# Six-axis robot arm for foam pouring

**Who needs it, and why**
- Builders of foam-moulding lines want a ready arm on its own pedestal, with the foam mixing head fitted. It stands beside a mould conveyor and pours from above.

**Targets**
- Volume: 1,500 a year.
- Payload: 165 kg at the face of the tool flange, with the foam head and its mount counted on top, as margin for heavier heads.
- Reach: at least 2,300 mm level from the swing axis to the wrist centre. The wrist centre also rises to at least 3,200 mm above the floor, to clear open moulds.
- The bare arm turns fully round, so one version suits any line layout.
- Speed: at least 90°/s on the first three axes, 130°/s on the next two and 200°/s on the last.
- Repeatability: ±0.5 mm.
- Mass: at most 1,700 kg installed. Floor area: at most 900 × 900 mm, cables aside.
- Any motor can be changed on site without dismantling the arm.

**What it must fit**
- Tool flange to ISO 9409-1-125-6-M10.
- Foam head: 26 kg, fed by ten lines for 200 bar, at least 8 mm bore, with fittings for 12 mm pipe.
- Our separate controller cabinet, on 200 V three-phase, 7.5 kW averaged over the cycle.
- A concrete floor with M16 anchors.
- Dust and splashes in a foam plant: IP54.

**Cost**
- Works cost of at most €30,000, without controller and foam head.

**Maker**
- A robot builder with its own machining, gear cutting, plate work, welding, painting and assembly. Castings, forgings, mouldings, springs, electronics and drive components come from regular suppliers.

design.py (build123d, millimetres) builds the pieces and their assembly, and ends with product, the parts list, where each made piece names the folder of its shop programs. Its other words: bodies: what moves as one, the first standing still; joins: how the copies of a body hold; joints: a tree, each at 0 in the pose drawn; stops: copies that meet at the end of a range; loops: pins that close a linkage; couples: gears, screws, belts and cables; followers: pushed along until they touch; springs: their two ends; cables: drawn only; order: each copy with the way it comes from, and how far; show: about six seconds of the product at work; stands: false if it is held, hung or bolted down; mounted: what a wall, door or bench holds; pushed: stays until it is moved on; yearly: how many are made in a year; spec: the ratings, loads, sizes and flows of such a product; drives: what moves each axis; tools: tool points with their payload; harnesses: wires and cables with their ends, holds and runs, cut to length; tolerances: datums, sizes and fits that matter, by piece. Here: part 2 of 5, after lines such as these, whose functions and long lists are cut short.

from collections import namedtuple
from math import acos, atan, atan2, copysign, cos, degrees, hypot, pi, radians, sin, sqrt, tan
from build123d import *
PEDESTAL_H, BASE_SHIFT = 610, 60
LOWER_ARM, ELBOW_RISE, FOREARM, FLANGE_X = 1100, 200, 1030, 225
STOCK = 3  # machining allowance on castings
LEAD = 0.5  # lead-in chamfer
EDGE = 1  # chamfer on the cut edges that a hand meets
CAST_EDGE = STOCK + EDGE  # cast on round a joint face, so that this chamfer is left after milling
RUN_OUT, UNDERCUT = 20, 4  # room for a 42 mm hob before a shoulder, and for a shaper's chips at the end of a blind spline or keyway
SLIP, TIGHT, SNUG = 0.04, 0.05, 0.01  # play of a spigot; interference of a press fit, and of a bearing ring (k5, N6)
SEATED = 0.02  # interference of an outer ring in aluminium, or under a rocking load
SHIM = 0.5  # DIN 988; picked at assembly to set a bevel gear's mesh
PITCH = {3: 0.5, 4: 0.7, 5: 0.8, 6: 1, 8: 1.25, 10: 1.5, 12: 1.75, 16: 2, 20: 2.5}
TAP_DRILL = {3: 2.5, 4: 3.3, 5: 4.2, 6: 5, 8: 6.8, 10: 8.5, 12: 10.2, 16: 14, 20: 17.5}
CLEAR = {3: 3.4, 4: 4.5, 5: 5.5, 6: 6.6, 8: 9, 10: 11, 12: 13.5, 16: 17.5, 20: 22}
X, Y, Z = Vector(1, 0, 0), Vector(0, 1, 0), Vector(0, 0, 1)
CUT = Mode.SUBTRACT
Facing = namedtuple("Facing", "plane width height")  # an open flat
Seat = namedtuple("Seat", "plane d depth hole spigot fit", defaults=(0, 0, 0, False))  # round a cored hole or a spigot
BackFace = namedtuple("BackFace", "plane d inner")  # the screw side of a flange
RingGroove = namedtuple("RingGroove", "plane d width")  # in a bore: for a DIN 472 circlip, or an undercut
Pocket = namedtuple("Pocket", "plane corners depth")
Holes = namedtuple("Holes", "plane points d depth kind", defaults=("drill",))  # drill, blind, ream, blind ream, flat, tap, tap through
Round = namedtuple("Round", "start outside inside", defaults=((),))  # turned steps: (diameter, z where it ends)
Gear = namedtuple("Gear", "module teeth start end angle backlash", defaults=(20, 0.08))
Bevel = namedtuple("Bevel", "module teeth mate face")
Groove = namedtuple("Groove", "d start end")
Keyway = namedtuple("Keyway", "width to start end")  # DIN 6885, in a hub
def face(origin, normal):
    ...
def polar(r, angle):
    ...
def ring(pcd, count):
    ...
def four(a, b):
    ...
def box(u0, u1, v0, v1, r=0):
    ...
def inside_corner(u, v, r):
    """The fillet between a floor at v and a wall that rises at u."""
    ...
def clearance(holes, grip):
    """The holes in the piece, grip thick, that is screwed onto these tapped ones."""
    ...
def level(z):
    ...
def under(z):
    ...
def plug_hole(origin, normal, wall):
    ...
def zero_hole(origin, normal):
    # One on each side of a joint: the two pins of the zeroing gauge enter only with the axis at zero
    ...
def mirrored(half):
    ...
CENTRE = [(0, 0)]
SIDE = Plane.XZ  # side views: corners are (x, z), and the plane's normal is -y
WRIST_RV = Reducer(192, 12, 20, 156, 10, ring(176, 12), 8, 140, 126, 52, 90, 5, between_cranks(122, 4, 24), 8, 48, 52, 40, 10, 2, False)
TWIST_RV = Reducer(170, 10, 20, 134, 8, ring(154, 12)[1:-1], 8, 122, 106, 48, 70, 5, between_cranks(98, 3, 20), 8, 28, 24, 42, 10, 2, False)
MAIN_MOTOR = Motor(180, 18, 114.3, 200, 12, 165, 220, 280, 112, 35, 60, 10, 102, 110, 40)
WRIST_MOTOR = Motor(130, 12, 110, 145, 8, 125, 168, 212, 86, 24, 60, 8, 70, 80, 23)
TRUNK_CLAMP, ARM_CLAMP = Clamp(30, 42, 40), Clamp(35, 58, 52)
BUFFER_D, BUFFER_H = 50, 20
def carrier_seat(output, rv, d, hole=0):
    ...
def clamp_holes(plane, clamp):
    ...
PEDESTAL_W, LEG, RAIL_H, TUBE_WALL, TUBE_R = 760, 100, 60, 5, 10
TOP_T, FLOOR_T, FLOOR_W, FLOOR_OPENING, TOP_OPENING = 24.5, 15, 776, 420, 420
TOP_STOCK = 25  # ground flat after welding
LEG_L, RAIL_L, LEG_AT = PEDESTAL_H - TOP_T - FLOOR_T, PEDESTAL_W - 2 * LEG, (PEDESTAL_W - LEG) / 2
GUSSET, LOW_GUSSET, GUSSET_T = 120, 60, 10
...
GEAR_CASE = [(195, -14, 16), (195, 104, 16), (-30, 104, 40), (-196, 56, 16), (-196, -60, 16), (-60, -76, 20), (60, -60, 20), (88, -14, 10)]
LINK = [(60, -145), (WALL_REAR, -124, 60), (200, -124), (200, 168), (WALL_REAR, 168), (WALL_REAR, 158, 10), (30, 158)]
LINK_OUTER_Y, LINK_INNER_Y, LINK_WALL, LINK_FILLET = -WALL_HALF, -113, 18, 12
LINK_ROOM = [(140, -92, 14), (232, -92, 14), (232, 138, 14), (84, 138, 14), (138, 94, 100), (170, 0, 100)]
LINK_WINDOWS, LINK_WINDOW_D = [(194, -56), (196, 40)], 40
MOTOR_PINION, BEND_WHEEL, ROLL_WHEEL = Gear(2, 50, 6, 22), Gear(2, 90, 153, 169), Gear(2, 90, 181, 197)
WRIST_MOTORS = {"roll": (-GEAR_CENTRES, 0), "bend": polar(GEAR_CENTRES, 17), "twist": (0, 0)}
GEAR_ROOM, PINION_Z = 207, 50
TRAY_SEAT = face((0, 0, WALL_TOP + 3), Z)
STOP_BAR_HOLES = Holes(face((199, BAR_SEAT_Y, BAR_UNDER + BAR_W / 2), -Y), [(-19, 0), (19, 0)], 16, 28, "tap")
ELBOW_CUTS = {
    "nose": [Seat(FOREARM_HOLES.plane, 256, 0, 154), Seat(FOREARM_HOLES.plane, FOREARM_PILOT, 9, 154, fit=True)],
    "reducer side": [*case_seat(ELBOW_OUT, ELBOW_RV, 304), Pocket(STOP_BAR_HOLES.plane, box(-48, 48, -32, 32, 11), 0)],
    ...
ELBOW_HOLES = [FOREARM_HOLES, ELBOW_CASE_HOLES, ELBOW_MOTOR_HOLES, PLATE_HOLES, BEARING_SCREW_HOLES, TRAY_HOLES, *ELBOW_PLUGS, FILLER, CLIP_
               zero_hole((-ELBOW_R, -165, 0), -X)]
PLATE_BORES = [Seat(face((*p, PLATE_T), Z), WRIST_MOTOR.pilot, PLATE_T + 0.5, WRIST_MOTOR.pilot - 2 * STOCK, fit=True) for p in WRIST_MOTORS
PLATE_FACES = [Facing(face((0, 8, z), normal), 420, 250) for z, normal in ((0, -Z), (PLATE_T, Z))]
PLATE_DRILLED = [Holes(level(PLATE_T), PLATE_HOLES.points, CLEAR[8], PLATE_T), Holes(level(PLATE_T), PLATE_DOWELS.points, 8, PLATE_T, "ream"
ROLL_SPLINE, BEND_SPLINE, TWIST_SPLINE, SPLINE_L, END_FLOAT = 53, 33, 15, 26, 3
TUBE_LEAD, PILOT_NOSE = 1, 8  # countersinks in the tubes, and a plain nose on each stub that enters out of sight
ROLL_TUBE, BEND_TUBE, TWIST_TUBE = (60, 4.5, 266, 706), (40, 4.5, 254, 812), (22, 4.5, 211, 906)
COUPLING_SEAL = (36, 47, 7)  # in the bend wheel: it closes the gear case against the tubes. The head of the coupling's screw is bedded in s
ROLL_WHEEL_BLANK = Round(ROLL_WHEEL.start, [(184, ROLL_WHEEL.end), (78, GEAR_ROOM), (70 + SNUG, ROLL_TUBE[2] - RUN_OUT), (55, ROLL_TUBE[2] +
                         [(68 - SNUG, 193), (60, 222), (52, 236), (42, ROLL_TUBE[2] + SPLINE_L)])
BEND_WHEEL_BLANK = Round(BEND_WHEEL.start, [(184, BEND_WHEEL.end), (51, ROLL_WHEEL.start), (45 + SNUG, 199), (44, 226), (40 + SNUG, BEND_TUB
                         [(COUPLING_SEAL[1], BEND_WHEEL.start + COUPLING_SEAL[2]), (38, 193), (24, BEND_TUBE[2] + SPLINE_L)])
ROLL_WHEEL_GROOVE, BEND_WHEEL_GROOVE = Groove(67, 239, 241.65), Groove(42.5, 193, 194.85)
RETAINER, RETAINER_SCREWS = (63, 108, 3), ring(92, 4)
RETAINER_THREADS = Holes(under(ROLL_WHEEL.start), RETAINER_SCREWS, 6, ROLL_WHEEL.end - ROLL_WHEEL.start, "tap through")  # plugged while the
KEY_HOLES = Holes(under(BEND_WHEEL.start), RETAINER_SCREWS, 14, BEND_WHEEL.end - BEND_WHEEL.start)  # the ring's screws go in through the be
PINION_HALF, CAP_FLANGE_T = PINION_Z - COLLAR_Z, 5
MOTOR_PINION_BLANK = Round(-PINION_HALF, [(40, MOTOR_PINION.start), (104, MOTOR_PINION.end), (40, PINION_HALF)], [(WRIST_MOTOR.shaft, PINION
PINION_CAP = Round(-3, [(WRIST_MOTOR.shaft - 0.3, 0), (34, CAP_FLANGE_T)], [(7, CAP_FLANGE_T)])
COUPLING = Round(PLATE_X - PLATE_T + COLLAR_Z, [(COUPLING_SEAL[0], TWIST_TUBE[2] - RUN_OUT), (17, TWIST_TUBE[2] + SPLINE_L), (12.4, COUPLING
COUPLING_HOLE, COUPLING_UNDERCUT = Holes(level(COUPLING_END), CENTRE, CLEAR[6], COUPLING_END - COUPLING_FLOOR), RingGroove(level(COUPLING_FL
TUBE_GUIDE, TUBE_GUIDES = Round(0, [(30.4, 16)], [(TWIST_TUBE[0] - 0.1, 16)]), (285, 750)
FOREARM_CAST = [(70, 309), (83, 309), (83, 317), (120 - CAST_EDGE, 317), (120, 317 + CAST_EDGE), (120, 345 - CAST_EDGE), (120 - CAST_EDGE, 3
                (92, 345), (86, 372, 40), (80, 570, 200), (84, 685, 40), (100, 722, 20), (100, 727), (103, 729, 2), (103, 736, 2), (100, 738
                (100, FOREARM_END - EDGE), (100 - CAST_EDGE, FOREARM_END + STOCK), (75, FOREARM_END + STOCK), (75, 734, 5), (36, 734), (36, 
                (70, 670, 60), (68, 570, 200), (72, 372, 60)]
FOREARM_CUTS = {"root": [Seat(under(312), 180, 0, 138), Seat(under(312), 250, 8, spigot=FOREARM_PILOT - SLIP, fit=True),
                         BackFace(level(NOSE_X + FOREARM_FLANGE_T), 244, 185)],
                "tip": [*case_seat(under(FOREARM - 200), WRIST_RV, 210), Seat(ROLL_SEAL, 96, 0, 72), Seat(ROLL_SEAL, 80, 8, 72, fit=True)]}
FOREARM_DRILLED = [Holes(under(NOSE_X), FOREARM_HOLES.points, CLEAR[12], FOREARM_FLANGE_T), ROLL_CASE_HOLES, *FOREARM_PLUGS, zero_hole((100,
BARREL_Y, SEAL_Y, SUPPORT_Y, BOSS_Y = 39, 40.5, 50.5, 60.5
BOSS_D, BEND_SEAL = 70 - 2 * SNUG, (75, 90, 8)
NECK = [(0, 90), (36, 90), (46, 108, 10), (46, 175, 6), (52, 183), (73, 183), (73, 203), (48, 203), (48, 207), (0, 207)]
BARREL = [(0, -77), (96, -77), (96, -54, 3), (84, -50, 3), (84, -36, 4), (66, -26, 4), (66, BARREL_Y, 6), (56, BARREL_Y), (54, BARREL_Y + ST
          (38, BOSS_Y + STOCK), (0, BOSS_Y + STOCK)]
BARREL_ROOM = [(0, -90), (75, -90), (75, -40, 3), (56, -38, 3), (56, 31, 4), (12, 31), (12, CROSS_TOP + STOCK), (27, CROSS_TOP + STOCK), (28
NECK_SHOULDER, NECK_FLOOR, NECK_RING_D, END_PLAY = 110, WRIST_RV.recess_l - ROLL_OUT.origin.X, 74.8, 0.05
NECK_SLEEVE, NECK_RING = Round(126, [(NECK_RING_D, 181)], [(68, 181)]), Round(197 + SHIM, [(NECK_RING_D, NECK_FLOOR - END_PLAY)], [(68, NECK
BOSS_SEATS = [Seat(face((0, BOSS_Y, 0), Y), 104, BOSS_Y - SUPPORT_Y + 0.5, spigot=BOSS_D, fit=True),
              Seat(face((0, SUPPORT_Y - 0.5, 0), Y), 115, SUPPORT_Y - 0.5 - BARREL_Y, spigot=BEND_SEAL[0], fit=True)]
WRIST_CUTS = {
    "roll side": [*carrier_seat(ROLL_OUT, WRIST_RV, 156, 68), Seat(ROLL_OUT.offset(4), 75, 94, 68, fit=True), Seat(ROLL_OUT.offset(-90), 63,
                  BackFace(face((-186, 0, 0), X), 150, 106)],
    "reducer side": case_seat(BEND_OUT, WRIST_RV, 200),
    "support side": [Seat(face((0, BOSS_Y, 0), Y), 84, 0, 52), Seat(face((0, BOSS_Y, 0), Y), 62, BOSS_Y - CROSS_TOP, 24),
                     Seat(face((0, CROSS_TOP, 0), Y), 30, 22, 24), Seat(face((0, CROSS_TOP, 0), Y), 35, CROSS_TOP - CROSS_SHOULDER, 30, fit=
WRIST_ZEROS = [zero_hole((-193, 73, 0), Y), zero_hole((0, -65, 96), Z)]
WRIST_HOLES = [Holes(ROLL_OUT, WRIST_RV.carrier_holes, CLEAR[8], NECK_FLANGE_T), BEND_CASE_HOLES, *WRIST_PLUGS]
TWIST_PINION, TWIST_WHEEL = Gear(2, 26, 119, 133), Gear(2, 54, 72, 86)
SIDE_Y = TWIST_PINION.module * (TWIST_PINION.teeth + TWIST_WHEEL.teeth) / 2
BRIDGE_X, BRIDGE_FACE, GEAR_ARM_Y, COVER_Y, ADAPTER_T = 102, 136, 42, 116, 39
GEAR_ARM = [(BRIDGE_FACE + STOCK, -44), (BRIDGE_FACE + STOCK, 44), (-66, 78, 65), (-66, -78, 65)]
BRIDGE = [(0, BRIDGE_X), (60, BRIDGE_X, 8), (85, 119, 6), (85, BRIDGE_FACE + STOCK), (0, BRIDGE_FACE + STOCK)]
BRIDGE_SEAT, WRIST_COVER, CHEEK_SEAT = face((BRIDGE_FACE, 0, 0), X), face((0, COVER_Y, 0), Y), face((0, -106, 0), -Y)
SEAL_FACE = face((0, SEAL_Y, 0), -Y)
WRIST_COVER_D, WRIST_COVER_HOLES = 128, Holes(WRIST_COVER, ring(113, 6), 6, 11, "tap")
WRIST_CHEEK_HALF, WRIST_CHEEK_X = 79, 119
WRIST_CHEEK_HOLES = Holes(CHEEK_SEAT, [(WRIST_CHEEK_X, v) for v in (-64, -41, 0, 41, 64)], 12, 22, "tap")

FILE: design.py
WRIST_CHEEK_DOWELS = Holes(CHEEK_SEAT, [(WRIST_CHEEK_X, v) for v in (-21, 21)], 12, 17, "ream")
ADAPTER_DOWELS = Holes(BRIDGE_SEAT, [(102, -33), (102, 33)], 8, 12, "ream")
TWIST_CASE_HOLES = Holes(BRIDGE_SEAT, TWIST_RV.case_holes, 8, 13, "tap")
SIDE_BEARING_Z = (50, 95)
SIDE_GROOVE = RingGroove(face((109, SIDE_Y, 0), X), 42.5, 1.85)
BEND_CUTS = {
    "gear side": [Facing(BRIDGE_SEAT, 250, 180), Seat(face((113, SIDE_Y, 0), X), 40, 63, 34, fit=True), SIDE_GROOVE],
    "cover side": [Seat(WRIST_COVER, 140, 0, 96)],
    "cheek side": [Facing(face((WRIST_CHEEK_X, -106, 0), -Y), 44, 2 * WRIST_CHEEK_HALF + 8),
                   Seat(SEAL_FACE, 112, 0, 84), Seat(SEAL_FACE, BEND_SEAL[1] - SEATED, BOSS_Y - SEAL_Y, 84, fit=True)]}
BEND_PLUGS = [plug_hole((0, 85, s * 67), s * Z, 20) for s in (1, -1)]
BEND_HOLES = [TWIST_CASE_HOLES, ADAPTER_DOWELS, WRIST_COVER_HOLES, WRIST_CHEEK_HOLES, WRIST_CHEEK_DOWELS, *BEND_PLUGS]
WRIST_CHEEK_T = 18
WRIST_CHEEK = mirrored([(BRIDGE_FACE, WRIST_CHEEK_HALF, 8), (-80, WRIST_CHEEK_HALF, 78)])
WRIST_CHEEK_ZERO = zero_hole((0, -WRIST_CHEEK_HALF, -8), -Y)
WRIST_CHEEK_CUTS = carrier_seat(level(0), WRIST_RV, 320)
WRIST_CHEEK_DRILLED = [Holes(under(-WRIST_CHEEK_T), points, d, depth, kind) for points, d, depth, kind in (
    (WRIST_RV.carrier_holes, CLEAR[8], WRIST_CHEEK_T, "drill"), (WRIST_RV.carrier_holes, 15, 8, "flat"),
    (WRIST_CHEEK_HOLES.points, CLEAR[12], WRIST_CHEEK_T, "drill"), (WRIST_CHEEK_HOLES.points, 20, 7, "flat"), (WRIST_CHEEK_DOWELS.points, 12, WRIST_CHEEK_T, "ream"))]
ADAPTER_LOBE = [(COVER_Y - 1, -44, 8), (COVER_Y - 1, 44, 8), (78, 44, 20), (40, 72), (40, -72), (78, -44, 20)]
ADAPTER_LOBE_T = 10
ADAPTER_PLUGS = [plug_hole((0, s * TWIST_RV.flange / 2, 20), s * Y, 23) for s in (1, -1)]
ADAPTER_ZERO = zero_hole((-TWIST_RV.flange / 2, 0, 30), -X)
ADAPTER_CUTS = [Seat(level(ADAPTER_T), 270, ADAPTER_T - ADAPTER_LOBE_T, spigot=TWIST_RV.flange), Seat(level(ADAPTER_T), 126, 33),
                Seat(level(ADAPTER_T), TWIST_RV.spigot, 9, 126, fit=True), Seat(level(6), 60, 6.5)]
ADAPTER_DRILLED = [Holes(level(ADAPTER_T), TWIST_RV.case_holes, CLEAR[8], ADAPTER_T), Holes(under(0), ADAPTER_DOWELS.points, 8, ADAPTER_LOBE_T, "ream"),
                   Holes(under(0), [(SIDE_Y, 0)], 14, 6, "flat")]
# All gears run in semi-fluid grease, and the flanks of the spur gears are ground after hardening.
MITRE, BEND_PINION, BEND_CROWN = Bevel(2.5, 20, 20, 11), Bevel(2.5, 22, 40, 14), Bevel(2.5, 40, 22, 14)
GEAR_BORE, MITRE_FRONT, MITRE_BACK, BEVEL_BACKLASH = 15, 19, 31, 0.12
GEAR_SEAT, CROWN_BORE, TWIST_BORE = GEAR_BORE - 0.02, 25, 20
# The end screw clamps mitre, shim, spacer and bearing against the twist shaft's collar. The outer ring lies between a shoulder and a circlip in the bevel pinion.
THRUST_Z, THRUST_SHOULDER = 45, 52
TWIST_SPACER, THRUST_GROOVE = Round(MITRE_BACK + SHIM, [(20, THRUST_Z)], [(17.1, THRUST_Z)]), RingGroove(level(THRUST_Z), 31.4, 1.3)
TWIST_SHAFT = Round(MITRE_FRONT + 0.5, [(GEAR_SEAT, MITRE_BACK + 1.5), (17 + SNUG, THRUST_SHOULDER), (20, 105), (17 + SNUG, 112), (17, 150), (12.4, 150 + PILOT_NOSE)])
CROSS_SHAFT = Round(MITRE_FRONT + 0.5, [(GEAR_SEAT, MITRE_BACK), (17, SIDE_Y - MITRE_BACK - 0.4), (GEAR_SEAT, SIDE_Y - MITRE_FRONT - 0.5)])
SIDE_SHAFT = Round(MITRE_FRONT + 0.5, [(GEAR_SEAT, MITRE_BACK + SHIM), (17 + SNUG, 62), (22, SIDE_BEARING_Z[1]), (17 + SNUG, TWIST_PINION.start), (GEAR_SEAT, TWIST_PINION.end - 0.5)])
KEY, KEY_LENGTH, KEY_DEPTH, KEY_SEAT = 5, 10, 3, 16.6  # square-ended keys bear over their whole length; the seats run out at the shaft's end
KEYS = {"twist": [25.3], "cross": [25.3, SIDE_Y - 25.3], "side": [25.3, 126.7]}
# Tool flange to ISO 9409-1-125-6-M10.
TOOL_PILOT, TOOL_FLANGE_D = 80, 160
TOOL_FLANGE = Round(201, [(TWIST_RV.recess - SLIP, 205), (TOOL_FLANGE_D, FLANGE_X)], [(0, FLANGE_X - 8), (TOOL_PILOT, FLANGE_X)])
TOOL_ZERO = zero_hole((-TOOL_FLANGE_D / 2, 0, 212), -X)
TOOL_HOLES = Holes(level(FLANGE_X), ring(125, 6), 10, 20, "tap through")
TOOL_PIN = Holes(level(FLANGE_X), [(62.5, 0)], 10, 11, "ream")
TOOL_FLANGE_DRILLED = [TOOL_HOLES, TOOL_PIN, Holes(level(FLANGE_X), TWIST_RV.carrier_holes, CLEAR[8], 20), Holes(level(FLANGE_X), TWIST_RV.carrier_holes, 14, 9, "flat")]

# ---------------------------------------------------------------- tool and hoses
TOOL_PLATE_END, COLUMN, COLUMN_FLANGE_T, COLUMN_END = 241, 120, 10, 640
TOOL_PLATE = Round(FLANGE_X - 6, [(TOOL_PILOT - SLIP, FLANGE_X), (260, TOOL_PLATE_END)])
COLUMN_HOLES = Holes(level(TOOL_PLATE_END), [(u, v) for u in (-78, 78) for v in (-45, 0, 45)], 10, 16, "tap through")
TOOL_PLATE_DRILLED = [COLUMN_HOLES, clearance(TOOL_HOLES, 16), Holes(level(TOOL_PLATE_END), TOOL_HOLES.points, 18, 10.5, "flat"),
                      Holes(level(TOOL_PLATE_END), TOOL_PIN.points, 10.1, 16)]
HEAD_HOLES = Holes(face((COLUMN / 2 - TUBE_WALL, 0, 550), X), four(36, 65), 10, 18, "tap through")
HEAD_PORTS = [(u, v, 640 + 0.5 * (v - 90) + 30 * (u % 2)) for u in (-66, -33, 0, 33, 66) for v in (170, 105)]
NOZZLE_END = 925
TRAY_T, PIPE_D, PIPE_WALL, PIPE_PITCH, PIPE_BEND, HOSES, HOSE_D, FITTING_L = 10, 12, 1.5, 32, 48, 10, 18, 60
BAR_X, BAR_H, BAR_L = (400, 610), 16, 356
TRAY = [(40, -285, 10), (110, -285, 10), (245, -125, 20), (380, -60, 20), (380, -178, 6), (420, -178, 6), (420, -45, 10), (590, -35, 10), (590, -178, 6), (630, -178, 6),
        (630, 178, 6), (590, 178, 6), (590, 35, 10), (420, 45, 10), (420, 178, 6), (380, 178, 6), (380, 50, 10), (172, 50, 10), (172, -130, 30), (100, -225, 20), (40, -225, 10)]
BAR_HOLES = Holes(level(TRAY_T), [(x, y) for x in BAR_X for y in (-168, 0, 168)], 6, TRAY_T, "tap through")
TRAY_CLAMP = Plane((74, -256, TRAY_T), x_dir=Y, z_dir=Z)
PIPE_RUN, PIPE_FRONT, PIPE_REAR = (345, 660), (55, 62), (50, 105)  # corners; angle and length of each raised end


# ================================================================ features
def outline(plane, corners):
    """A polygon; a third number on a corner is its radius."""
    points, turns, edges = [Vector(c[0], c[1]) for c in corners], [], []
    for k, corner in enumerate(corners):
        p, r = points[k], corner[2] if len(corner) > 2 else 0
        if r:
            back, on = (points[k - 1] - p).normalized(), (points[(k + 1) % len(points)] - p).normalized()
            half = acos(back.dot(on)) / 2
            turns.append([p + back * (r / tan(half)), p + (back + on).normalized() * (r / sin(half) - r), p + on * (r / tan(half))])
        else:
            turns.append([p])
    for last, this in zip(turns[-1:] + turns, turns):
        edges += [Edge.make_line(last[-1], this[0])] if (this[0] - last[-1]).length > 1e-6 else []
        edges += [Edge.make_three_point_arc(*this)] if len(this) == 3 else []
    flat = Face(Wire(edges))
    return plane * (flat if flat.normal_at().Z > 0 else -flat)


def revolved(profile, plane=Plane.XY, arc=360):
    """Corners (r, z) turned about the plane's normal."""
    section = Plane(plane.origin, x_dir=plane.x_dir, z_dir=-plane.y_dir)
    return Solid.revolve(outline(section, profile), arc, Axis(plane.origin, plane.z_dir))


def turned(profile, plane=Plane.XY, mode=Mode.ADD, arc=360):
    add(revolved(profile, plane, arc), mode=mode)


def disc(plane, d, z0, z1, mode=Mode.ADD, bore=0):
    turned([(bore / 2, z0), (d / 2, z0), (d / 2, z1), (bore / 2, z1)], plane, mode)


def slab(plane, corners, z0, z1, edge=0):
    """An outline extruded along the plane's normal, with both rims rounded by edge."""
    solid = Solid.extrude(outline(plane.offset(z0), corners), plane.z_dir * (z1 - z0))
    return solid.fillet(edge, solid.faces().filter_by(plane).edges()) if edge else solid


def prism(plane, corners, z0, z1, edge=0, mode=Mode.ADD):
    add(slab(plane, corners, z0, z1, edge), mode=mode)


def joint_pad(plane, corners, depth):
    """A cast pad with its stock and a chamfered rim."""
    solid = slab(plane, corners, -depth, STOCK)
    add(solid.chamfer(CAST_EDGE, None, solid.faces().sort_by(Axis(plane.origin, plane.z_dir))[-1].edges()))


def joint_slab(plane, corners, thickness):
    """A cast plate with stock and a chamfered rim on both sides."""
    solid = slab(plane, corners, -STOCK, thickness + STOCK)
    add(solid.chamfer(CAST_EDGE, None, solid.faces().filter_by(plane).edges()))


def side_prism(corners, y0, y1, edge=0, mode=Mode.ADD):
    prism(SIDE, corners, -y1, -y0, edge, mode)


def shifted(plane, point):
    return Plane(plane.from_local_coords(point), x_dir=plane.x_dir, z_dir=plane.z_dir)


def drilled_depth(holes):
    """How deep the drill's full diameter goes under a blind thread or a reamed hole."""
    return holes.depth + (2 * PITCH[holes.d] if holes.kind == "tap" else 1)


def hole_tool(holes):
    r, depth = holes.d / 2, holes.depth + (0.5 if holes.kind in ("drill", "tap through") else 0)
    profile = [(0, 0.5), (r, 0.5), (r, -depth), (0, -depth - (0.6 * r if "blind" in holes.kind else 0))]
    if holes.kind in ("tap", "ream"):
        core, deep = TAP_DRILL[holes.d] / 2 if holes.kind == "tap" else r - 0.1, drilled_depth(holes)
        profile[3:] = [(core, -depth), (core, -deep), (0, -deep - 0.6 * core)]
    return revolved(profile)


def seat_profile(seat):
    r0, r1, top, floor = seat.spigot / 2, seat.d / 2, STOCK + 1, -seat.depth
    inner = [(r0 - LEAD, top), (r0 - LEAD, 0), (r0, -LEAD)] if seat.fit and seat.spigot else [(r0, top)]
    outer = [(r1, -LEAD), (r1 + LEAD, 0), (r1 + LEAD, top)] if seat.fit and not seat.spigot else [(r1, top)]
    return [*inner, (r0, floor), (r1, floor), *outer]


def waste(feature):
    """The solids that a feature, or a table of features by set-up, takes away."""
    match feature:
        case dict():
            return [solid for cuts in feature.values() for cut in cuts for solid in waste(cut)]
        case Facing(plane, width, height):
            return [slab(plane, four(width / 2, height / 2), 0, STOCK + 1)]
        case Seat():
            return [revolved(seat_profile(feature), feature.plane)]
        case BackFace(plane, d, inner):
            return [revolved(box(inner / 2, d / 2, 0, STOCK + 1), plane)]
        case RingGroove(plane, d, width):
            return [revolved(box(0, d / 2, -width, 0), plane)]
        case Pocket(plane, corners, depth):
            return [slab(plane, corners, -depth, STOCK + 1)]
        case Groove(d, start, end):
            return [revolved(box(d / 2, d / 2 + STOCK, start, end))]
        case Keyway(width, to, start, end):
            return [slab(Plane.XY, box(0, to, -width / 2, width / 2), start, end)]
        case Holes(plane, points):
            tool = hole_tool(feature)
            return [shifted(plane, p).location * tool for p in points]


def machine(*features):
    if features:
        add([solid for feature in features for solid in waste(feature)], mode=CUT)


def stepped(start, steps, sign):
    """Corners (r, z) along turned steps, with the outer edges chamfered. sign: 1 outside, -1 in a bore."""
    corners, z0 = [], start
    for k, (d, z1) in enumerate(steps):
        c = LEAD if d > 25 else 0.3
        before, after = [d > 12 and (not 0 <= j < len(steps) or sign * (d - steps[j][0]) >= 2 * c) for j in (k - 1, k + 1)]
        corners += [(d / 2 - sign * c, z0), (d / 2, z0 + c)] if before else [(d / 2, z0)]
        corners += [(d / 2, z1 - c), (d / 2 - sign * c, z1)] if after else [(d / 2, z1)]
        z0 = z1
    return [c for k, c in enumerate(corners) if k == 0 or c != corners[k - 1]]


def contours(blank):
    """The outside and the inside of a turned piece, both with rising z."""
    end, inside = blank.outside[-1][1], list(blank.inside)
    if not inside or inside[-1][1] < end:
        inside.append((0, end))
    return stepped(blank.start, blank.outside, 1), stepped(blank.start, inside, -1)


def with_lead_in(blank, d):
    """The contours of a blank whose step d ends in a cone that opens a seal's lip."""
    outside, inside = contours(blank)
    k = max(k for k, (r, _) in enumerate(outside) if r == d / 2)
    end = outside[k + 1][1]
    return [*outside[:k], (d / 2, end - 4), (d / 2 - 1.5, end), *outside[k + 2:]], inside


def turn(blank):
    outside, inside = contours(blank) if isinstance(blank, Round) else blank
    turned(outside + inside[::-1])


def half_tooth(module, teeth, r, angle, backlash):
    """Half the angle of an involute tooth at radius r, in degrees."""
    pitch = module * teeth / 2
    pressure = acos(min(1, pitch * cos(radians(angle)) / r))
    return degrees((pi * module / 2 - backlash) / (2 * pitch) + tan(radians(angle)) - radians(angle) - tan(pressure) + pressure)


def flank(gear, tip, root):
    """Radius and half angle at the foot, the middle and the tip of a flank."""
    pitch = gear.module * gear.teeth / 2
    low, high = max(pitch - root * gear.module, pitch * cos(radians(gear.angle))), pitch + tip * gear.module
    return [(r, half_tooth(gear.module, gear.teeth, r, gear.angle, gear.backlash)) for r in (low, (low + high) / 2, high)]


def toothed(gear, tip=1.0, root=1.25):
    """The outline of a gear or spline, with a tooth on +x."""
    points, bottom, step = flank(gear, tip, root), gear.module * (gear.teeth / 2 - root), 360 / gear.teeth
    edges, (foot, half) = [], points[0]
    for k in range(gear.teeth):
        rise, fall = [[polar(r, k * step + s * a) for r, a in points[::-s]] for s in (-1, 1)]
        floor = [polar(bottom, k * step + half), polar(bottom, (k + 1) * step - half)] if foot > bottom + 0.01 else []
        gap = [fall[-1], *floor, polar(foot, (k + 1) * step - half)]
        edges += [Edge.make_three_point_arc(*rise), Edge.make_line(rise[-1], fall[0]), Edge.make_three_point_arc(*fall)]
        edges += [Edge.make_line(a, b) for a, b in zip(gap, gap[1:])]
    return Wire(edges)


def hob(gear):
    gaps = Face(Wire.make_circle(gear.module * (gear.teeth / 2 + 2)), [toothed(gear, tip=1.04)])
    add(Solid.extrude(Pos(0, 0, gear.start) * gaps, Z * (gear.end - gear.start)), clean=False, mode=CUT)


def spline(teeth, start):
    return Gear(1, teeth, start, start + SPLINE_L, 25, 0.06)


def relief(stub, length=RUN_OUT):
    """The groove behind a spline in which the hob runs out."""
    return Groove(stub.module * (stub.teeth - 2.6), stub.start - length, stub.start)


SOCKET_FORM = {"tip": 1.1, "root": 1.05}


def spline_socket(teeth, start, end):
    return Gear(1, teeth, start, end, 25, -0.02)


def broach(socket):
    add(Solid.extrude(Pos(0, 0, socket.start) * Face(toothed(socket, **SOCKET_FORM)), Z * (socket.end - socket.start)), clean=False, mode=CUT)


def cone(bevel):
    """Pitch cone angle in radians, and the outer cone distance."""
    return atan(bevel.teeth / bevel.mate), bevel.module * hypot(bevel.teeth, bevel.mate) / 2


def cone_point(bevel, inset, height):
    """(r, z) of a point that lies height modules over the pitch cone, inset from the heel."""
    angle, length = cone(bevel)
    f, h = 1 - inset / length, height * bevel.module
    return f * (length * sin(angle) + h * cos(angle)), f * (length * cos(angle) - h * sin(angle))


def bevel_rim(bevel):
    return [cone_point(bevel, inset, h) for inset, h in ((bevel.face, 1), (0, 1), (0, -1.55))]


def bevel_gap(bevel, heights=(-1.2, -0.6, 0.25, 1.1)):
    """One flank of the gap on +x where it crosses z = 1, from root to tip, by Tredgold's back cone."""
    angle = cone(bevel)[0]
    virtual, points = bevel.teeth / cos(angle), []
    for h in heights:
        r, z = cone_point(bevel, 0, h)
        half = 180 / virtual - half_tooth(bevel.module, virtual, bevel.module * (virtual / 2 + h), 20, BEVEL_BACKLASH)
        points.append(polar(r / z, half / cos(angle)))
    return points


def cut_bevel(bevel):
    sections = []
    for z in (cone_point(bevel, bevel.face, 1)[1] - 1, cone_point(bevel, 0, -1.2)[1] + 0.4):
        left, right = [[(x * z, s * y * z, z) for x, y in bevel_gap(bevel)] for s in (1, -1)]
        over = (1.1 * left[-1][0], 0, z)
        lines = [(right[0], left[0]), left[:2], right[:2], (left[-1], over), (over, right[-1])]
        sections.append(Wire([*[Edge.make_line(*line) for line in lines], Edge.make_three_point_arc(*left[1:]), Edge.make_three_point_arc(*right[1:])]))
    gap = Solid.make_loft(sections, ruled=True)
    add([Rot(0, 0, (k + 0.5) * 360 / bevel.teeth) * gap for k in range(bevel.teeth)], clean=False, mode=CUT)


def hub_keyway(bore, start, end):
    width, over = {GEAR_BORE: (KEY, 2.3), TWIST_BORE: (6, 2.8), CROWN_BORE: (8, 3.3),
                   WRIST_MOTOR.shaft: (WRIST_MOTOR.key, 3.3), MAIN_MOTOR.shaft: (MAIN_MOTOR.key, 3.3)}[bore]
    return Keyway(width, bore / 2 + over, start, end)


def hexagon(across):
    return [polar(across / sqrt(3), 60 * k) for k in range(6)]


def flat_piece(corners, thickness, *features):
    with BuildPart() as part:
        prism(Plane.XY, corners, 0, thickness)
        machine(*features)
    return part.part


def rims(flat):
    """The outline of a plate's face, and the openings that a hand can pass."""
    return [wire for wire in flat.wires() if wire.length > 300]


def deburred(plate):
    with BuildPart() as part:
        add(plate)
        sides = part.faces().sort_by(Axis.Z)
        chamfer([edge for side in (sides[0], sides[-1]) for rim in rims(side) for edge in rim.edges()], EDGE)
    return part.part


def round_piece(blank, *features):
    with BuildPart() as part:
        turn(blank)
        machine(*features)
    return part.part


def plain_ring(bore, d, height, *features):
    with BuildPart() as part:
        disc(Plane.XY, d, 0, height, bore=bore)
        machine(*features)
    return part.part


def box_tube(width, height, z0, z1, *features):
    with BuildPart() as part:
        with BuildSketch(level(z0)):
            RectangleRounded(width, height, TUBE_R)
            RectangleRounded(width - 2 * TUBE_WALL, height - 2 * TUBE_WALL, TUBE_R - TUBE_WALL, mode=CUT)
        extrude(amount=z1 - z0)
        machine(*features)
    return part.part


# ================================================================ pedestal
def on_pedestal(points):
    return [(-y, x + BASE_SHIFT) for x, y in points]


TOP_HOLES = [Holes(level(TOP_T), on_pedestal(FOOT_BOLTS), 20, TOP_T, "tap through"), Holes(level(TOP_T), on_pedestal(FOOT_SCREWS), 16, TOP_T, "tap through"),
             Holes(level(TOP_T), on_pedestal(FOOT_DOWELS), 16, TOP_T, "ream")]
LEG_VENT = Holes(face((LEG / 2, 0, LEG_L / 2), X), CENTRE, 6, TUBE_WALL)
RAIL_VENT = Holes(face((LEG / 2, 0, 0), X), CENTRE, 6, TUBE_WALL)


def square(width, r):
    return box(-width / 2, width / 2, -width / 2, width / 2, r)


def floor_plate_blank():
    return flat_piece(square(FLOOR_W, 20), FLOOR_T, Pocket(level(FLOOR_T), square(FLOOR_OPENING, 20), FLOOR_T), Holes(level(FLOOR_T), ANCHORS, ANCHOR_D, FLOOR_T))


def make_floor_plate():
    return deburred(floor_plate_blank())


def top_plate_blank():
    return flat_piece(square(PEDESTAL_W, TUBE_R), TOP_STOCK, Holes(level(TOP_STOCK), CENTRE, TOP_OPENING, TOP_STOCK))


def make_top_plate():
    with BuildPart() as part:
        add(deburred(top_plate_blank()))
        machine(Facing(level(TOP_T), FLOOR_W, FLOOR_W), *TOP_HOLES)
    return part.part


def make_leg():
    return box_tube(LEG, LEG, 0, LEG_L, LEG_VENT)


def make_rail():
    return box_tube(LEG, RAIL_H, -RAIL_L / 2, RAIL_L / 2, RAIL_VENT)


def make_gusset(size=GUSSET):
    return flat_piece([(10, 0), (size, 0), (size, 8), (8, size), (0, size), (0, 10)], GUSSET_T)


def make_low_gusset():
    return make_gusset(LOW_GUSSET)


# ================================================================ base
def finished(casting, *features):
    with BuildPart() as part:
        add(casting)
        machine(*features)
    return part.part


def base_casting():
    with BuildPart() as part:
        prism(Plane.XY, mirrored(FOOT_HALF), -STOCK, FOOT_T + STOCK)
        fillet(part.edges().group_by(Axis.Z)[-1], 7)
        fillet(part.edges().group_by(Axis.Z)[0], 9)
        turned(BASE_CONE)
        side_prism(BASE_BOX, -BOX_W / 2, BOX_W / 2, 8)
        prism(PANEL, square(500, 0), STOCK, 40, mode=CUT)
        chamfer(part.edges().group_by(Axis.X)[0], CAST_EDGE)
        turned([(0, -20), (26, -20), (26, -EDGE), (26 - CAST_EDGE, STOCK), (0, STOCK)], STOP_PIVOT)
        for lug in STOP_LUGS:
            prism(lug, STOP_LUG, -STOP_LUG_W / 2, STOP_LUG_W / 2)
        disc(face((*SWING_ZERO, 0), Z), 24, 120, BOX_H)
        disc(DRAIN_PLUG.plane, 28, -45, 0)
        turned([(0, -10), (190, -10), (164, BASE_CEILING - STOCK, 6), (50, BASE_CEILING - STOCK, 10), (50, 140), (0, 140)], mode=CUT)
        side_prism(BOX_ROOM, -168, 168, 8, CUT)
        side_prism(WELL, -168, 168, 8, CUT)
        prism(PANEL, PANEL_OPENING, -30, 10, mode=CUT)
        prism(ENTRY, box(-77, 77, -TRUNK_Z + 5, TRUNK_Z, 4), -2, STOCK)
        prism(ENTRY, ENTRY_WINDOW, -BULKHEAD_T - 10, 10, mode=CUT)
        prism(EARTH_RIB, box(-50, 50, -33, 10, 9.5), -20, -0.5)
        for hole in EARTH_HOLES:
            disc(hole.plane, 18, -2, STOCK)
        prism(ANGLE_PAD, box(-20, 20, -33, 33, 8), -8, STOCK)
    return part.part


def make_base():
    return finished(base_casting(), BASE_CUTS, *BASE_HOLES)


def around(centres, points):
    return [(u + du, v + dv) for u, v in centres for du, dv in points]


SOCKET_SCREWS = [p for centre, socket in SOCKETS.values() for p in around([centre], four(socket.screws / 2, socket.screws / 2))]
PANEL_DRILLED = [Holes(level(PANEL_T), SOCKET_SCREWS, CLEAR[4], PANEL_T), Holes(level(PANEL_T), around([BATTERY_AT], BATTERY_SCREWS), 4, PANEL_T, "tap through"),
                 Holes(level(PANEL_T), around([BOARD_AT], BOARD_HOLES), 3, PANEL_T, "tap through"), PANEL_EARTH]


def connector_plate_blank():
    return flat_piece(PANEL_OUTLINE, PANEL_T, Holes(level(PANEL_T), PANEL_HOLES.points, CLEAR[6], PANEL_T),
                      *[Holes(level(PANEL_T), [centre], round(socket.thread) + 0.5, PANEL_T) for centre, socket in SOCKETS.values()])


def make_panel_gasket():
    return flat_piece(PANEL_OUTLINE, GASKET_T, Pocket(level(GASKET_T), PANEL_OPENING, GASKET_T), Holes(level(GASKET_T), PANEL_HOLES.points, CLEAR[6], GASKET_T))


def make_stop_lever():
    return flat_piece(STOP_LEVER, STOP_T, STOP_BORE)


def make_connector_plate():
    return finished(deburred(connector_plate_blank()), *PANEL_DRILLED)


def make_encoder_board():
    return flat_piece(four(BOARD_W / 2, BOARD_H / 2), BOARD_T, Holes(level(BOARD_T), BOARD_HOLES, 3.2, BOARD_T))


def make_cable_tube():
    return round_piece(CABLE_TUBE)


ANGLE_DRILLED = [Holes(face((ANGLE_PAD.origin.X - ANGLE_CORNER.origin.X, 0, 0), -Y), ANGLE_HOLES.points, CLEAR[8], ANGLE_T),
                 clamp_holes(BASE_CLAMP, TRUNK_CLAMP)._replace(depth=ANGLE_T, kind="tap through")]


def make_trunk_bracket():
    with BuildPart() as part:
        prism(Plane.XY, [(0, 0), (ANGLE_W, 0), (ANGLE_W, ANGLE_T), (ANGLE_T, ANGLE_T), (ANGLE_T, ANGLE_H), (0, ANGLE_H)], -ANGLE_L / 2, ANGLE_L / 2)
        machine(*ANGLE_DRILLED)
    return part.part

# ================================================================ turret
def turret_casting():
    tower, inner = face((*TOWER, 0), Z), TURRET_R - TURRET_WALL
    with BuildPart() as part:
        turned(TURRET_FLOOR, Plane.XY.rotated((0, 0, 180)))
        # The wall is open at the left rear, where the swing motor stands.
        turned(box(inner + 1, TURRET_R, GALLERY_Z - 5, DECK_Z - 20), Plane.XY.rotated((0, 0, -156)), arc=222)
        prism(face((*polar(inner + 7, 66), 0), Z), square(26, 12), GALLERY_Z - 5, DECK_Z - 12)
        disc(face((*polar(inner - 7, -156), 0), Z), 46, GALLERY_Z - 5, DECK_Z - 12)
        prism(Plane.XY, SWING_DOG, SWING_DOG_Z, GALLERY_Z - 8)
        add(slab(Plane.XY.rotated((0, 0, 49)), WALL_RIB, GALLERY_Z, DECK_Z + 20) & revolved(WALL_RIB_SIDE))
        prism(Plane.XY, DECK, DECK_Z - DECK_T, DECK_Z, 6)
        for angle, reach in ((234, 560), (205, 445)):  # a rib under each balancer stand
            prism(Plane((0, 0, 0), x_dir=(*polar(1, angle), 0), z_dir=(*polar(1, angle - 90), 0)), [(285, 270), (reach, 440), (reach, 455), (285, 455)], -11, 11, 4)
        turned(TOWER_SHAPE, tower)
        for out in (X, Y, -X, -Y):
            prism(Plane(tower.origin, x_dir=out, z_dir=out.cross(Z)), TOWER_RIB, -7, 7, 3)
        joint_pad(TOWER_TOP, square(186, 22), 24)
        turned(DRUM, SHOULDER_AXIS)
        add(slab(SIDE, DRUM_FOOT, 10 - DRUM_FACE, -DRUM_Y - 6, 12) - revolved(box(0, DRUM_R - 10, 0, DRUM_FACE), SHOULDER_AXIS))
        side_prism(STOP_BLOCK, 32, 128, 6)
        side_prism(STOP_PANEL, 123, 136, 3, CUT)
        for stand in STANDS:
            joint_pad(stand, box(-84, 84, -38, 38, 8), 8)
        joint_pad(CHEEK, box(CHEEK_HEEL - 4, CHEEK_FRONT + 2, -21, 21, 8), 8)
        # Pockets and gear rooms
        pocket = slab(Plane.XY, box(178, FEED_PAD_X, 48, 153, 14), 430, 580) - revolved(box(0, DRUM_R - 12, 0, DRUM_FACE), SHOULDER_AXIS)
        add(pocket - revolved(box(inner - 1, TURRET_R + 1, 420, 600)), mode=CUT)
        side_prism(STOP_CORE, 22, 110, mode=CUT)
        turned([(0, 190), (192, 190), (192, DOME_Z, 6), (60, DOME_Z), (60, 330), (0, 330)], mode=CUT)
        disc(tower, 82, 242, 470, CUT)
        turned([(0, 0), (193, 0), (193, 67), (157, 67), (157, 120, 8), (125, 120, 20), (100, 135, 20), (32, 135), (32, 190), (0, 190)], SHOULDER_AXIS, CUT)
    return part.part


def make_turret():
    return finished(turret_casting(), TURRET_CUTS, *TURRET_HOLES)


CHEEK_FOOT = face((0, 0, 0), -Y)
CHEEK_CUTS = Facing(shifted(CHEEK_FOOT, ((CHEEK_HEEL + CHEEK_FRONT) / 2, 0)), CHEEK_FRONT - CHEEK_HEEL + 12, 50)
CHEEK_THREADS = Holes(CHEEK_FOOT, CHEEK_BOLTS, 12, 26, "tap")


def turret_cheek_blank():
    with BuildPart() as part:
        prism(Plane.XY, CHEEK_SIDE, -CHEEK_T / 2, CHEEK_T / 2)
        disc(CHEEK_BORE.plane, CHEEK_BORE.hole, -CHEEK_T, 0, CUT)
    return part.part


def make_turret_cheek():
    return finished(deburred(turret_cheek_blank()), CHEEK_CUTS, CHEEK_THREADS, CHEEK_BORE)


POST_THREADS = clamp_holes(POST_CLAMP, TRUNK_CLAMP)._replace(depth=POST_T, kind="tap through")


def cable_post_blank():
    return flat_piece(POST, POST_T, Holes(level(POST_T), POST_HOLES.points, CLEAR[8], POST_T))


def make_cable_post():
    return finished(deburred(cable_post_blank()), POST_THREADS)


def spur_gear(blank, gear, *features):
    with BuildPart() as part:
        turn(blank)
        machine(*features)
        hob(gear)
    return part.part


SWING_KEYWAY = hub_keyway(MAIN_MOTOR.shaft, SWING_PINION_BLANK.start, SWING_UNDERCUT.plane.origin.Z - UNDERCUT)


def make_swing_pinion():
    return spur_gear(SWING_PINION_BLANK, SWING_PINION, SWING_UNDERCUT, SWING_KEYWAY, SWING_PINION_GROOVE)


def make_centre_gear():
    return spur_gear(CENTRE_GEAR_BLANK, CENTRE_GEAR, clearance(CENTRE_GEAR_HOLES, WEB_T))


# ================================================================ lower arm
def arm_loft(rows, wall=0):
    sections = [outline(level(z), box(x0 + wall, x1 - wall, y0 + wall, y1 - wall, ARM_EDGE - wall)) for z, x0, x1, y0, y1 in rows]
    return Solid.make_loft([section.wire() for section in sections], ruled=len(rows) == 2)


def lower_arm_room():
    shoulder, elbow = face((0, 0, 0), Y), face((0, 0, LOWER_ARM), Y)
    with BuildPart() as room:
        add(arm_loft([(ARM_FOOT[0][0] + ARM_WALL, *ARM_FOOT[0][1:]), ARM_SHANK[0]], ARM_WALL))
        add(arm_loft(ARM_SHANK[:-1], ARM_WALL))
        turned(box(0, 132, HUB_Y + HUB_WALL, -20), shoulder)
        turned(box(0, HEAD_R - ARM_WALL - 2, HEAD_Y + 19, -245), elbow)
        # Thick floors take the carrier screws.
        disc(shoulder, 290, -30, 20, CUT)
        disc(elbow, 226, -259, -200, CUT)
        side_prism([(126, 196, 10), (136, 252, 10), (57, 297, 10), (40, 230, 10)], -90, 74, 6)
        for cover in ARM_COVERS:
            disc(cover, ARM_OPENING, -30, 10)
    return room.part


def lower_arm_casting():
    shoulder, elbow = face((0, 0, 0), Y), face((0, 0, LOWER_ARM), Y)
    seat, head = ARM_FACE_Y + STOCK, ELBOW_FACE_Y + STOCK
    with BuildPart() as part:
        side_prism(DOG, -60, 92, 6)
        disc(shoulder, 2 * DRUM_R + 12, 8, 100, CUT)
        add(arm_loft(ARM_FOOT))
        add(arm_loft(ARM_SHANK))
        prism(Plane.XY, ARM_SEAM, 156, 168, 3)
        turned([(0, HUB_Y - STOCK), (107, HUB_Y - STOCK), (114, HUB_Y + 4), (148, HUB_Y + 4, 14), (148, -34, 14), (205, -22, 6), (205, 7, 4), (146, 7),
                (143, seat), (83, seat), (83, seat + 7), (0, seat + 7)], shoulder)
        turned([(0, HEAD_Y - STOCK), (107, HEAD_Y - STOCK), (112, HEAD_Y + 2), (HEAD_R, HEAD_Y + 2, 20), (HEAD_R, head - 6, 6), (115, head - 6),
                (112, head), (63, head), (63, head + 7), (0, head + 7)], elbow)
        side_prism(HEEL, -213, -159, 8)
        turned([(0, -80), (52, -80), (46, -EDGE), (46 - CAST_EDGE, STOCK), (0, STOCK)], CRANK_FACE)
        for clamp, depth, reach in zip(ARM_CLAMPS, (86, 28), (36, 68)):
            prism(clamp, box(-17, 17, -36, reach, 10), -depth, 0)
        for buffer in ELBOW_BUFFERS:
            disc(buffer.plane, BUFFER_D, -48, 0)
        disc(SLING_BOSS, 44, -14, 0)
        disc(BRACKET_BOSS, 26, -12, 0)
        add(lower_arm_room(), mode=CUT)
        disc(CRANK_FACE, 40, -140, 10, CUT)
    return part.part


def make_lower_arm():
    return finished(lower_arm_casting(), ARM_CUTS, *ARM_HOLES)


def make_arm_cover():
    return plain_ring(0, ARM_COVER_D, COVER_T, Holes(level(COVER_T), ARM_COVER_HOLES[1].points, CLEAR[6], COVER_T))


def make_shoulder_journal():
    return round_piece(JOURNAL, JOURNAL_THREAD, *JOURNAL_HOLES)


# ================================================================ balancer
def balancer_housing_casting():
    with BuildPart() as part:
        for trunnion in TRUNNIONS:
            turned([(0, -45), (54, -45), (46, -EDGE), (46 - CAST_EDGE, STOCK), (24, STOCK), (24, -22), (0, -22)], trunnion)
        disc(Plane.XY, 2 * CAN_BORE + 4, CAN_REAR, CAN_FLOOR, CUT)
        turned(CAN)
    return part.part


def make_balancer_housing():
    return finished(balancer_housing_casting(), CAN_CUTS, GUIDE_BORE, CAP_HOLES, BUSH_NIPPLE)


def make_balancer_cap():
    return finished(revolved(CAP), CAP_CUTS, *CAP_DRILLED)


def balancer_stand_casting():
    with BuildPart() as part:
        joint_slab(Plane.XY, box(-86, 86, -40, 40, 10), STAND_FOOT_T)
        side_prism(STAND_WEB, -14, 14, 5)
        boss = Solid.make_cylinder(45, STAND_T + 2 * STOCK, STAND_FACES[0].offset(-STAND_T - STOCK))
        add(boss.chamfer(CAST_EDGE, None, boss.edges().filter_by(GeomType.CIRCLE)))
        disc(face((0, 0, STAND_H), Y), STAND_CORED, -STAND_T, STAND_T, CUT)
    return part.part


def make_balancer_stand():
    return finished(balancer_stand_casting(), STAND_CUTS, *STAND_DRILLED, STAND_THREADS)


def make_balancer_rod():
    return round_piece(Round(0, [(ROD_D, ROD_L)]), *ROD_THREADS, *ROD_FLATS)


def rod_eye_casting():
    with BuildPart() as part:
        prism(Plane.XY, EYE, -EYE_T / 2 - STOCK, EYE_T / 2 + STOCK)
        disc(Plane.XY, 72, -EYE_T, EYE_T, CUT)
    return part.part


def make_rod_eye():
    return finished(rod_eye_casting(), EYE_CUTS, EYE_THREAD)


def make_spring_plate():
    return round_piece(PISTON, GUIDE_GROOVE, AIR_HOLES)


def make_balancer_spring(spring=OUTER_SPRING):
    return plain_ring(spring.d - 2 * spring.wire, spring.d, spring.fitted)


def make_inner_spring():
    return make_balancer_spring(INNER_SPRING)


def make_bush():
    return round_piece(BUSH)


TRUNNION_PIN_HOLES = [Holes(level(10), TRUNNION_SCREWS, CLEAR[8], 10), Holes(under(TRUNNION_PIN.start), CENTRE, TAP_DRILL[8], 62), PIN_NIPPLE]


def make_trunnion_pin():
    return round_piece(TRUNNION_PIN, *TRUNNION_PIN_HOLES)


def make_crank_pin():
    return round_piece(CRANK_PIN, CRANK_THREAD)


# ================================================================ upper arm
def nose_blend():
    """The fillet between nose and wall. It runs out where the wall's edge begins."""
    with BuildPart() as blend:
        prism(FORE_AXIS, square(2 * NOSE[0], 0), WALL_FRONT - 4, WALL_FRONT)
        prism(FORE_AXIS, square(*NOSE), WALL_FRONT - 2, WALL_FRONT + NOSE_BLEND + 2)
        fillet(blend.edges(Select.NEW), NOSE_BLEND)
        prism(Plane.YZ, NOSE_BLEND_EDGE, WALL_FRONT - 4, NOSE_X, mode=Mode.INTERSECT)
    return blend.part


def elbow_housing_casting():
    elbow, drum_face = face((0, 0, 0), Y), ELBOW_SCREW_Y + STOCK
    with BuildPart() as part:
        prism(Plane.YZ, WALL, WALL_REAR, WALL_FRONT)
        fillet(part.edges().group_by(Axis.X)[-1], 14)
        prism(Plane.YZ, box(-80, 240, -160, 50, 20), WALL_REAR - 20, APRON_REAR, 12, CUT)
        for pocket in (box(-92, 42, -107, 74, 20), [(58, -107, 20), (194, -107, 20), (194, 104, 20), (58, 80, 20)]):
            prism(Plane.YZ, pocket, WALL_REAR - 20, WALL_FRONT - 16, 8, CUT)
        joint_pad(PLATE_SEAT, PLATE, 10)
        prism(FORE_AXIS, square(*NOSE), WALL_FRONT - 30, 292, 16)
        add(nose_blend())
        turned([(0, 284), (124, 284), (122, NOSE_X - EDGE), (122 - CAST_EDGE, NOSE_X + STOCK), (0, NOSE_X + STOCK)], FORE_AXIS)
        turned([(0, -WALL_HALF), (ELBOW_R, -WALL_HALF, 4), (ELBOW_R, drum_face, 8), (0, drum_face)], elbow)
        link = slab(SIDE, LINK, -LINK_INNER_Y, -LINK_OUTER_Y)
        add(link.fillet(4, link.edges().group_by(Axis.Y)[0]))
        prism(Plane.XY, inside_corner(WALL_REAR, LINK_INNER_Y, LINK_FILLET), LINK[2][1], LINK[-1][1])
        joint_pad(ELBOW_MOTOR, square(184, 25), 45)
        joint_pad(TRAY_SEAT, box(175, 240, -126, 46, 8), 16)
        joint_pad(STOP_BAR_HOLES.plane, box(-36, 36, -22, 22, 8), 28)
        # Gear rooms
        turned([(0, -230), (153, -230), (153, -178), (121, -178), (121, -130, 6), (84, -130, 8), (74, -102, 8), (32, -102), (32, -60), (0, -60)], elbow, CUT)
        for name, centre in WRIST_MOTORS.items():
            disc(shifted(PLATE_SEAT, centre), 192 if name == "twist" else 114, PLATE_X - GEAR_ROOM + STOCK, 4, CUT)
        add(slab(PLATE_SEAT, GEAR_CASE, PLATE_X - 232, 10, 6) - revolved(box(0, 66, GEAR_ROOM - STOCK, WALL_FRONT), FORE_AXIS), mode=CUT)
        side_prism(LINK_ROOM, LINK_OUTER_Y + LINK_WALL, LINK_INNER_Y - LINK_WALL, LINK_FILLET, CUT)
        for x, z in LINK_WINDOWS:
            disc(face((x, LINK_OUTER_Y, z), Y), LINK_WINDOW_D, -1, LINK_WALL + LINK_FILLET, CUT)
        turned([(0, -10), (18, -10), (18, 64, 14), (0, 64)], face((208, LINK_INNER_Y - LINK_WALL, 106), Y), CUT)  # cores out the thick place over the pocket
        turned([(0, 200), (46, 200), (46, 246), (114, 246, 10), (114, 278, 10), (77, 292, 8), (77, 330), (0, 330)], FORE_AXIS, CUT)
    return part.part


def make_elbow_housing():
    return finished(elbow_housing_casting(), ELBOW_CUTS, *ELBOW_HOLES)


STOP_BAR_DRILLED = Holes(face((0, -BAR_T / 2, STOP_BAR_HOLES.plane.origin.X), -Y), [(v, u) for u, v in STOP_BAR_HOLES.points], CLEAR[16], BAR_T)


def make_stop_bar():
    with BuildPart() as part:
        prism(Plane.XY, four(BAR_W / 2, BAR_T / 2), BAR_END, BAR_FRONT)
        machine(STOP_BAR_DRILLED)
    return part.part


def motor_plate_casting():
    with BuildPart() as part:
        joint_slab(Plane.XY, PLATE, PLATE_T)
        for bore in PLATE_BORES:
            disc(bore.plane, bore.hole, -PLATE_T - STOCK, STOCK, CUT)
    return part.part


def make_motor_plate():
    return finished(motor_plate_casting(), *PLATE_FACES, *PLATE_BORES, *PLATE_DRILLED)


PINION_KEYWAY = hub_keyway(WRIST_MOTOR.shaft, -PINION_HALF, PINION_HALF)
ROLL_WHEEL_STUB, BEND_WHEEL_STUB = spline(ROLL_SPLINE, ROLL_TUBE[2]), spline(BEND_SPLINE, BEND_TUBE[2])
COUPLING_KEYWAY, COUPLING_SPLINE = hub_keyway(WRIST_MOTOR.shaft, COUPLING.start, COUPLING_UNDERCUT.plane.origin.Z - UNDERCUT), spline(TWIST_SPLINE, TWIST_TUBE[2])
COUPLING_BLANK = with_lead_in(COUPLING, COUPLING_SEAL[0])


def make_motor_pinion():
    return spur_gear(MOTOR_PINION_BLANK, MOTOR_PINION, PINION_KEYWAY)


def make_pinion_cap():
    return round_piece(PINION_CAP)


def splined_wheel(blank, gear, stub, *features):
    with BuildPart() as part:
        turn(blank)
        machine(relief(stub), *features)
        hob(stub)
        hob(gear)
    return part.part


def make_roll_wheel():
    return splined_wheel(ROLL_WHEEL_BLANK, ROLL_WHEEL, ROLL_WHEEL_STUB, ROLL_WHEEL_GROOVE, RETAINER_THREADS)


def make_bend_wheel():
    return splined_wheel(BEND_WHEEL_BLANK, BEND_WHEEL, BEND_WHEEL_STUB, BEND_WHEEL_GROOVE, KEY_HOLES)


def make_bearing_retainer():
    return plain_ring(*RETAINER, Holes(level(RETAINER[2]), RETAINER_SCREWS, CLEAR[6], RETAINER[2]))


def make_twist_coupling():
    return spur_gear(COUPLING_BLANK, COUPLING_SPLINE, relief(COUPLING_SPLINE), COUPLING_HOLE, COUPLING_UNDERCUT, COUPLING_KEYWAY)


def tube_sockets(tube, teeth):
    behind = END_FLOAT / 2 if tube is TWIST_TUBE else 0
    return [spline_socket(teeth, tube[2], tube[2] + SPLINE_L + behind), spline_socket(teeth, tube[3] - SPLINE_L - END_FLOAT + behind, tube[3])]


def tube_undercuts(tube, teeth):
    rear, front = tube_sockets(tube, teeth)
    return [RingGroove(wall, teeth + 2.6, UNDERCUT) for wall in (under(rear.end - UNDERCUT), level(front.start + UNDERCUT))]


def drive_tube(tube, teeth):
    d, wall, start, end = tube
    with BuildPart() as part:
        disc(Plane.XY, d, start, end, bore=d - 2 * wall)
        chamfer(part.edges().filter_by(GeomType.CIRCLE).group_by(SortBy.RADIUS)[0], TUBE_LEAD)
        machine(*tube_undercuts(tube, teeth))
        for socket in tube_sockets(tube, teeth):
            broach(socket)
    return part.part


def make_roll_tube():
    return drive_tube(ROLL_TUBE, ROLL_SPLINE)


def make_bend_tube():
    return drive_tube(BEND_TUBE, BEND_SPLINE)


def make_twist_tube():
    return drive_tube(TWIST_TUBE, TWIST_SPLINE)


def make_tube_guide():
    return round_piece(TUBE_GUIDE)


def make_forearm():
    return finished(revolved(FOREARM_CAST), FOREARM_CUTS, *FOREARM_DRILLED)

# ================================================================ wrist
def wrist_housing_casting():
    neck, barrel = face((0, 0, 0), -X), face((0, 0, 0), Y)
    with BuildPart() as part:
        turned(BARREL, barrel)
        turned(NECK, neck)
        prism(neck, box(-38, 38, -44, 44, 34), 30, 112)
        turned(BARREL_ROOM, barrel, CUT)
        turned([(0, 30), (28, 30), (28, 113), (34, 113), (34, 215), (0, 215)], neck, CUT)
    return part.part


def make_wrist_housing():
    return finished(wrist_housing_casting(), WRIST_CUTS, *BOSS_SEATS, *WRIST_HOLES, *WRIST_ZEROS)


def make_neck_sleeve():
    return round_piece(NECK_SLEEVE)


def make_neck_ring():
    return round_piece(NECK_RING)


def bend_housing_casting():
    twist, side = face((0, 0, 0), X), face((0, SIDE_Y, 0), X)
    with BuildPart() as part:
        side_prism(GEAR_ARM, GEAR_ARM_Y, COVER_Y - 1)
        fillet([e for e in part.faces().filter_by(SIDE).edges() if e.center().X < BRIDGE_FACE], 5)
        disc(WRIST_COVER, WRIST_COVER_D, -8, STOCK)
        disc(SEAL_FACE, 104, -8, STOCK)
        turned(BRIDGE, twist)
        prism(twist, box(-106 - STOCK, -28, -WRIST_CHEEK_HALF, WRIST_CHEEK_HALF), BRIDGE_X + 1, BRIDGE_FACE + STOCK)
        turned([(0, 30), (42, 30), (42, BOSS_Y + 4), (48, BOSS_Y + 6, 3), (48, 130), (0, 130)], face((0, 0, 0), Y), CUT)
        turned([(0, 109), (14, 109), (16, 116), (59, 116, 2), (59, 150), (0, 150)], twist, CUT)
        turned([(0, 30), (17, 30), (17, 113), (30, 113, 2), (30, 150), (0, 150)], side, CUT)
    return part.part


def make_bend_housing():
    return finished(bend_housing_casting(), BEND_CUTS, *BEND_HOLES)


def wrist_cheek_casting():
    with BuildPart() as part:
        joint_pad(Plane.XY, WRIST_CHEEK, WRIST_CHEEK_T)
        fillet(part.edges().group_by(Axis.Z)[0], 3)
        disc(Plane.XY, WRIST_RV.recess + 2 * STOCK, 0, WRIST_RV.recess_l - 1 + STOCK)
    return part.part


def make_wrist_cheek():
    return finished(wrist_cheek_casting(), *WRIST_CHEEK_CUTS, *WRIST_CHEEK_DRILLED, WRIST_CHEEK_ZERO)


def make_wrist_cover():
    return plain_ring(0, WRIST_COVER_D, COVER_T, Holes(level(COVER_T), WRIST_COVER_HOLES.points, CLEAR[6], COVER_T))


def adapter_outline():
    with BuildSketch() as sketch:
        Circle(TWIST_RV.flange / 2)
        add(outline(Plane.XY, ADAPTER_LOBE))
    return sketch.sketch


def make_twist_adapter():
    with BuildPart() as part:
        extrude(adapter_outline(), ADAPTER_T)
        machine(*ADAPTER_CUTS, *ADAPTER_DRILLED, *ADAPTER_PLUGS, ADAPTER_ZERO)
    return part.part


def bevel_blank(bevel, front, back, bores):
    """Outside and inside of a bevel gear's blank: the toe's face, the rim, then the hub's steps."""
    rim = bevel_rim(bevel)
    hub = [(back[0][0] / 2, rim[-1][1]), *stepped(rim[-1][1], back, 1)[2:]]
    return rim + hub, [rim[0], *front, *stepped(front[-1][1], bores, -1)]


MITRE_BLANK = bevel_blank(MITRE, [(15.4, MITRE_FRONT)], [(23, MITRE_BACK)], [(GEAR_BORE, MITRE_BACK)])
BEND_CROWN_BLANK = bevel_blank(BEND_CROWN, [(33, 29)], [(80, 40), (40, 41)], [(CROWN_BORE, 41)])
BEND_PINION_STUB, TWIST_SHAFT_SPLINE = spline(BEND_SPLINE, FOREARM - BEND_TUBE[3]), spline(TWIST_SPLINE, FOREARM - TWIST_TUBE[3])
BEND_PINION_BLANK = bevel_blank(BEND_PINION, [(18.3, 39.1)],
                                [(48, NECK_SHOULDER - SHIM), (45 + SNUG, BEND_PINION_STUB.start - RUN_OUT), (35, BEND_PINION_STUB.end), (30.4, BEND_PINION_STUB.end + PILOT_NOSE)],
                                [(30 - SNUG, THRUST_SHOULDER), (27, 102), (26, 112), (24, BEND_PINION_STUB.end + PILOT_NOSE)])
TWIST_SHAFT_RELIEF = relief(TWIST_SHAFT_SPLINE, 12)  # the seat behind it is no higher than the teeth
MITRE_KEYWAY, CROWN_KEYWAY = hub_keyway(GEAR_BORE, MITRE_FRONT, MITRE_BACK), hub_keyway(CROWN_BORE, 29, 41)


def bevel_gear(blank, bevel, keyway):
    with BuildPart() as part:
        turn(blank)
        machine(keyway)
        cut_bevel(bevel)
    return part.part


def make_mitre_gear():
    return bevel_gear(MITRE_BLANK, MITRE, MITRE_KEYWAY)


def make_bend_crown_gear():
    return bevel_gear(BEND_CROWN_BLANK, BEND_CROWN, CROWN_KEYWAY)


def make_bend_bevel_pinion():
    with BuildPart() as part:
        turn(BEND_PINION_BLANK)
        machine(relief(BEND_PINION_STUB), THRUST_GROOVE)
        cut_bevel(BEND_PINION)
        hob(BEND_PINION_STUB)
    return part.part


def key_seats(shaft):
    slot = box(-KEY / 2, KEY / 2, -KEY_SEAT / 2, KEY_SEAT / 2, KEY / 2 - 0.1)
    return [Pocket(face((GEAR_BORE / 2, 0, z), X), slot, KEY_DEPTH) for z in KEYS[shaft]]
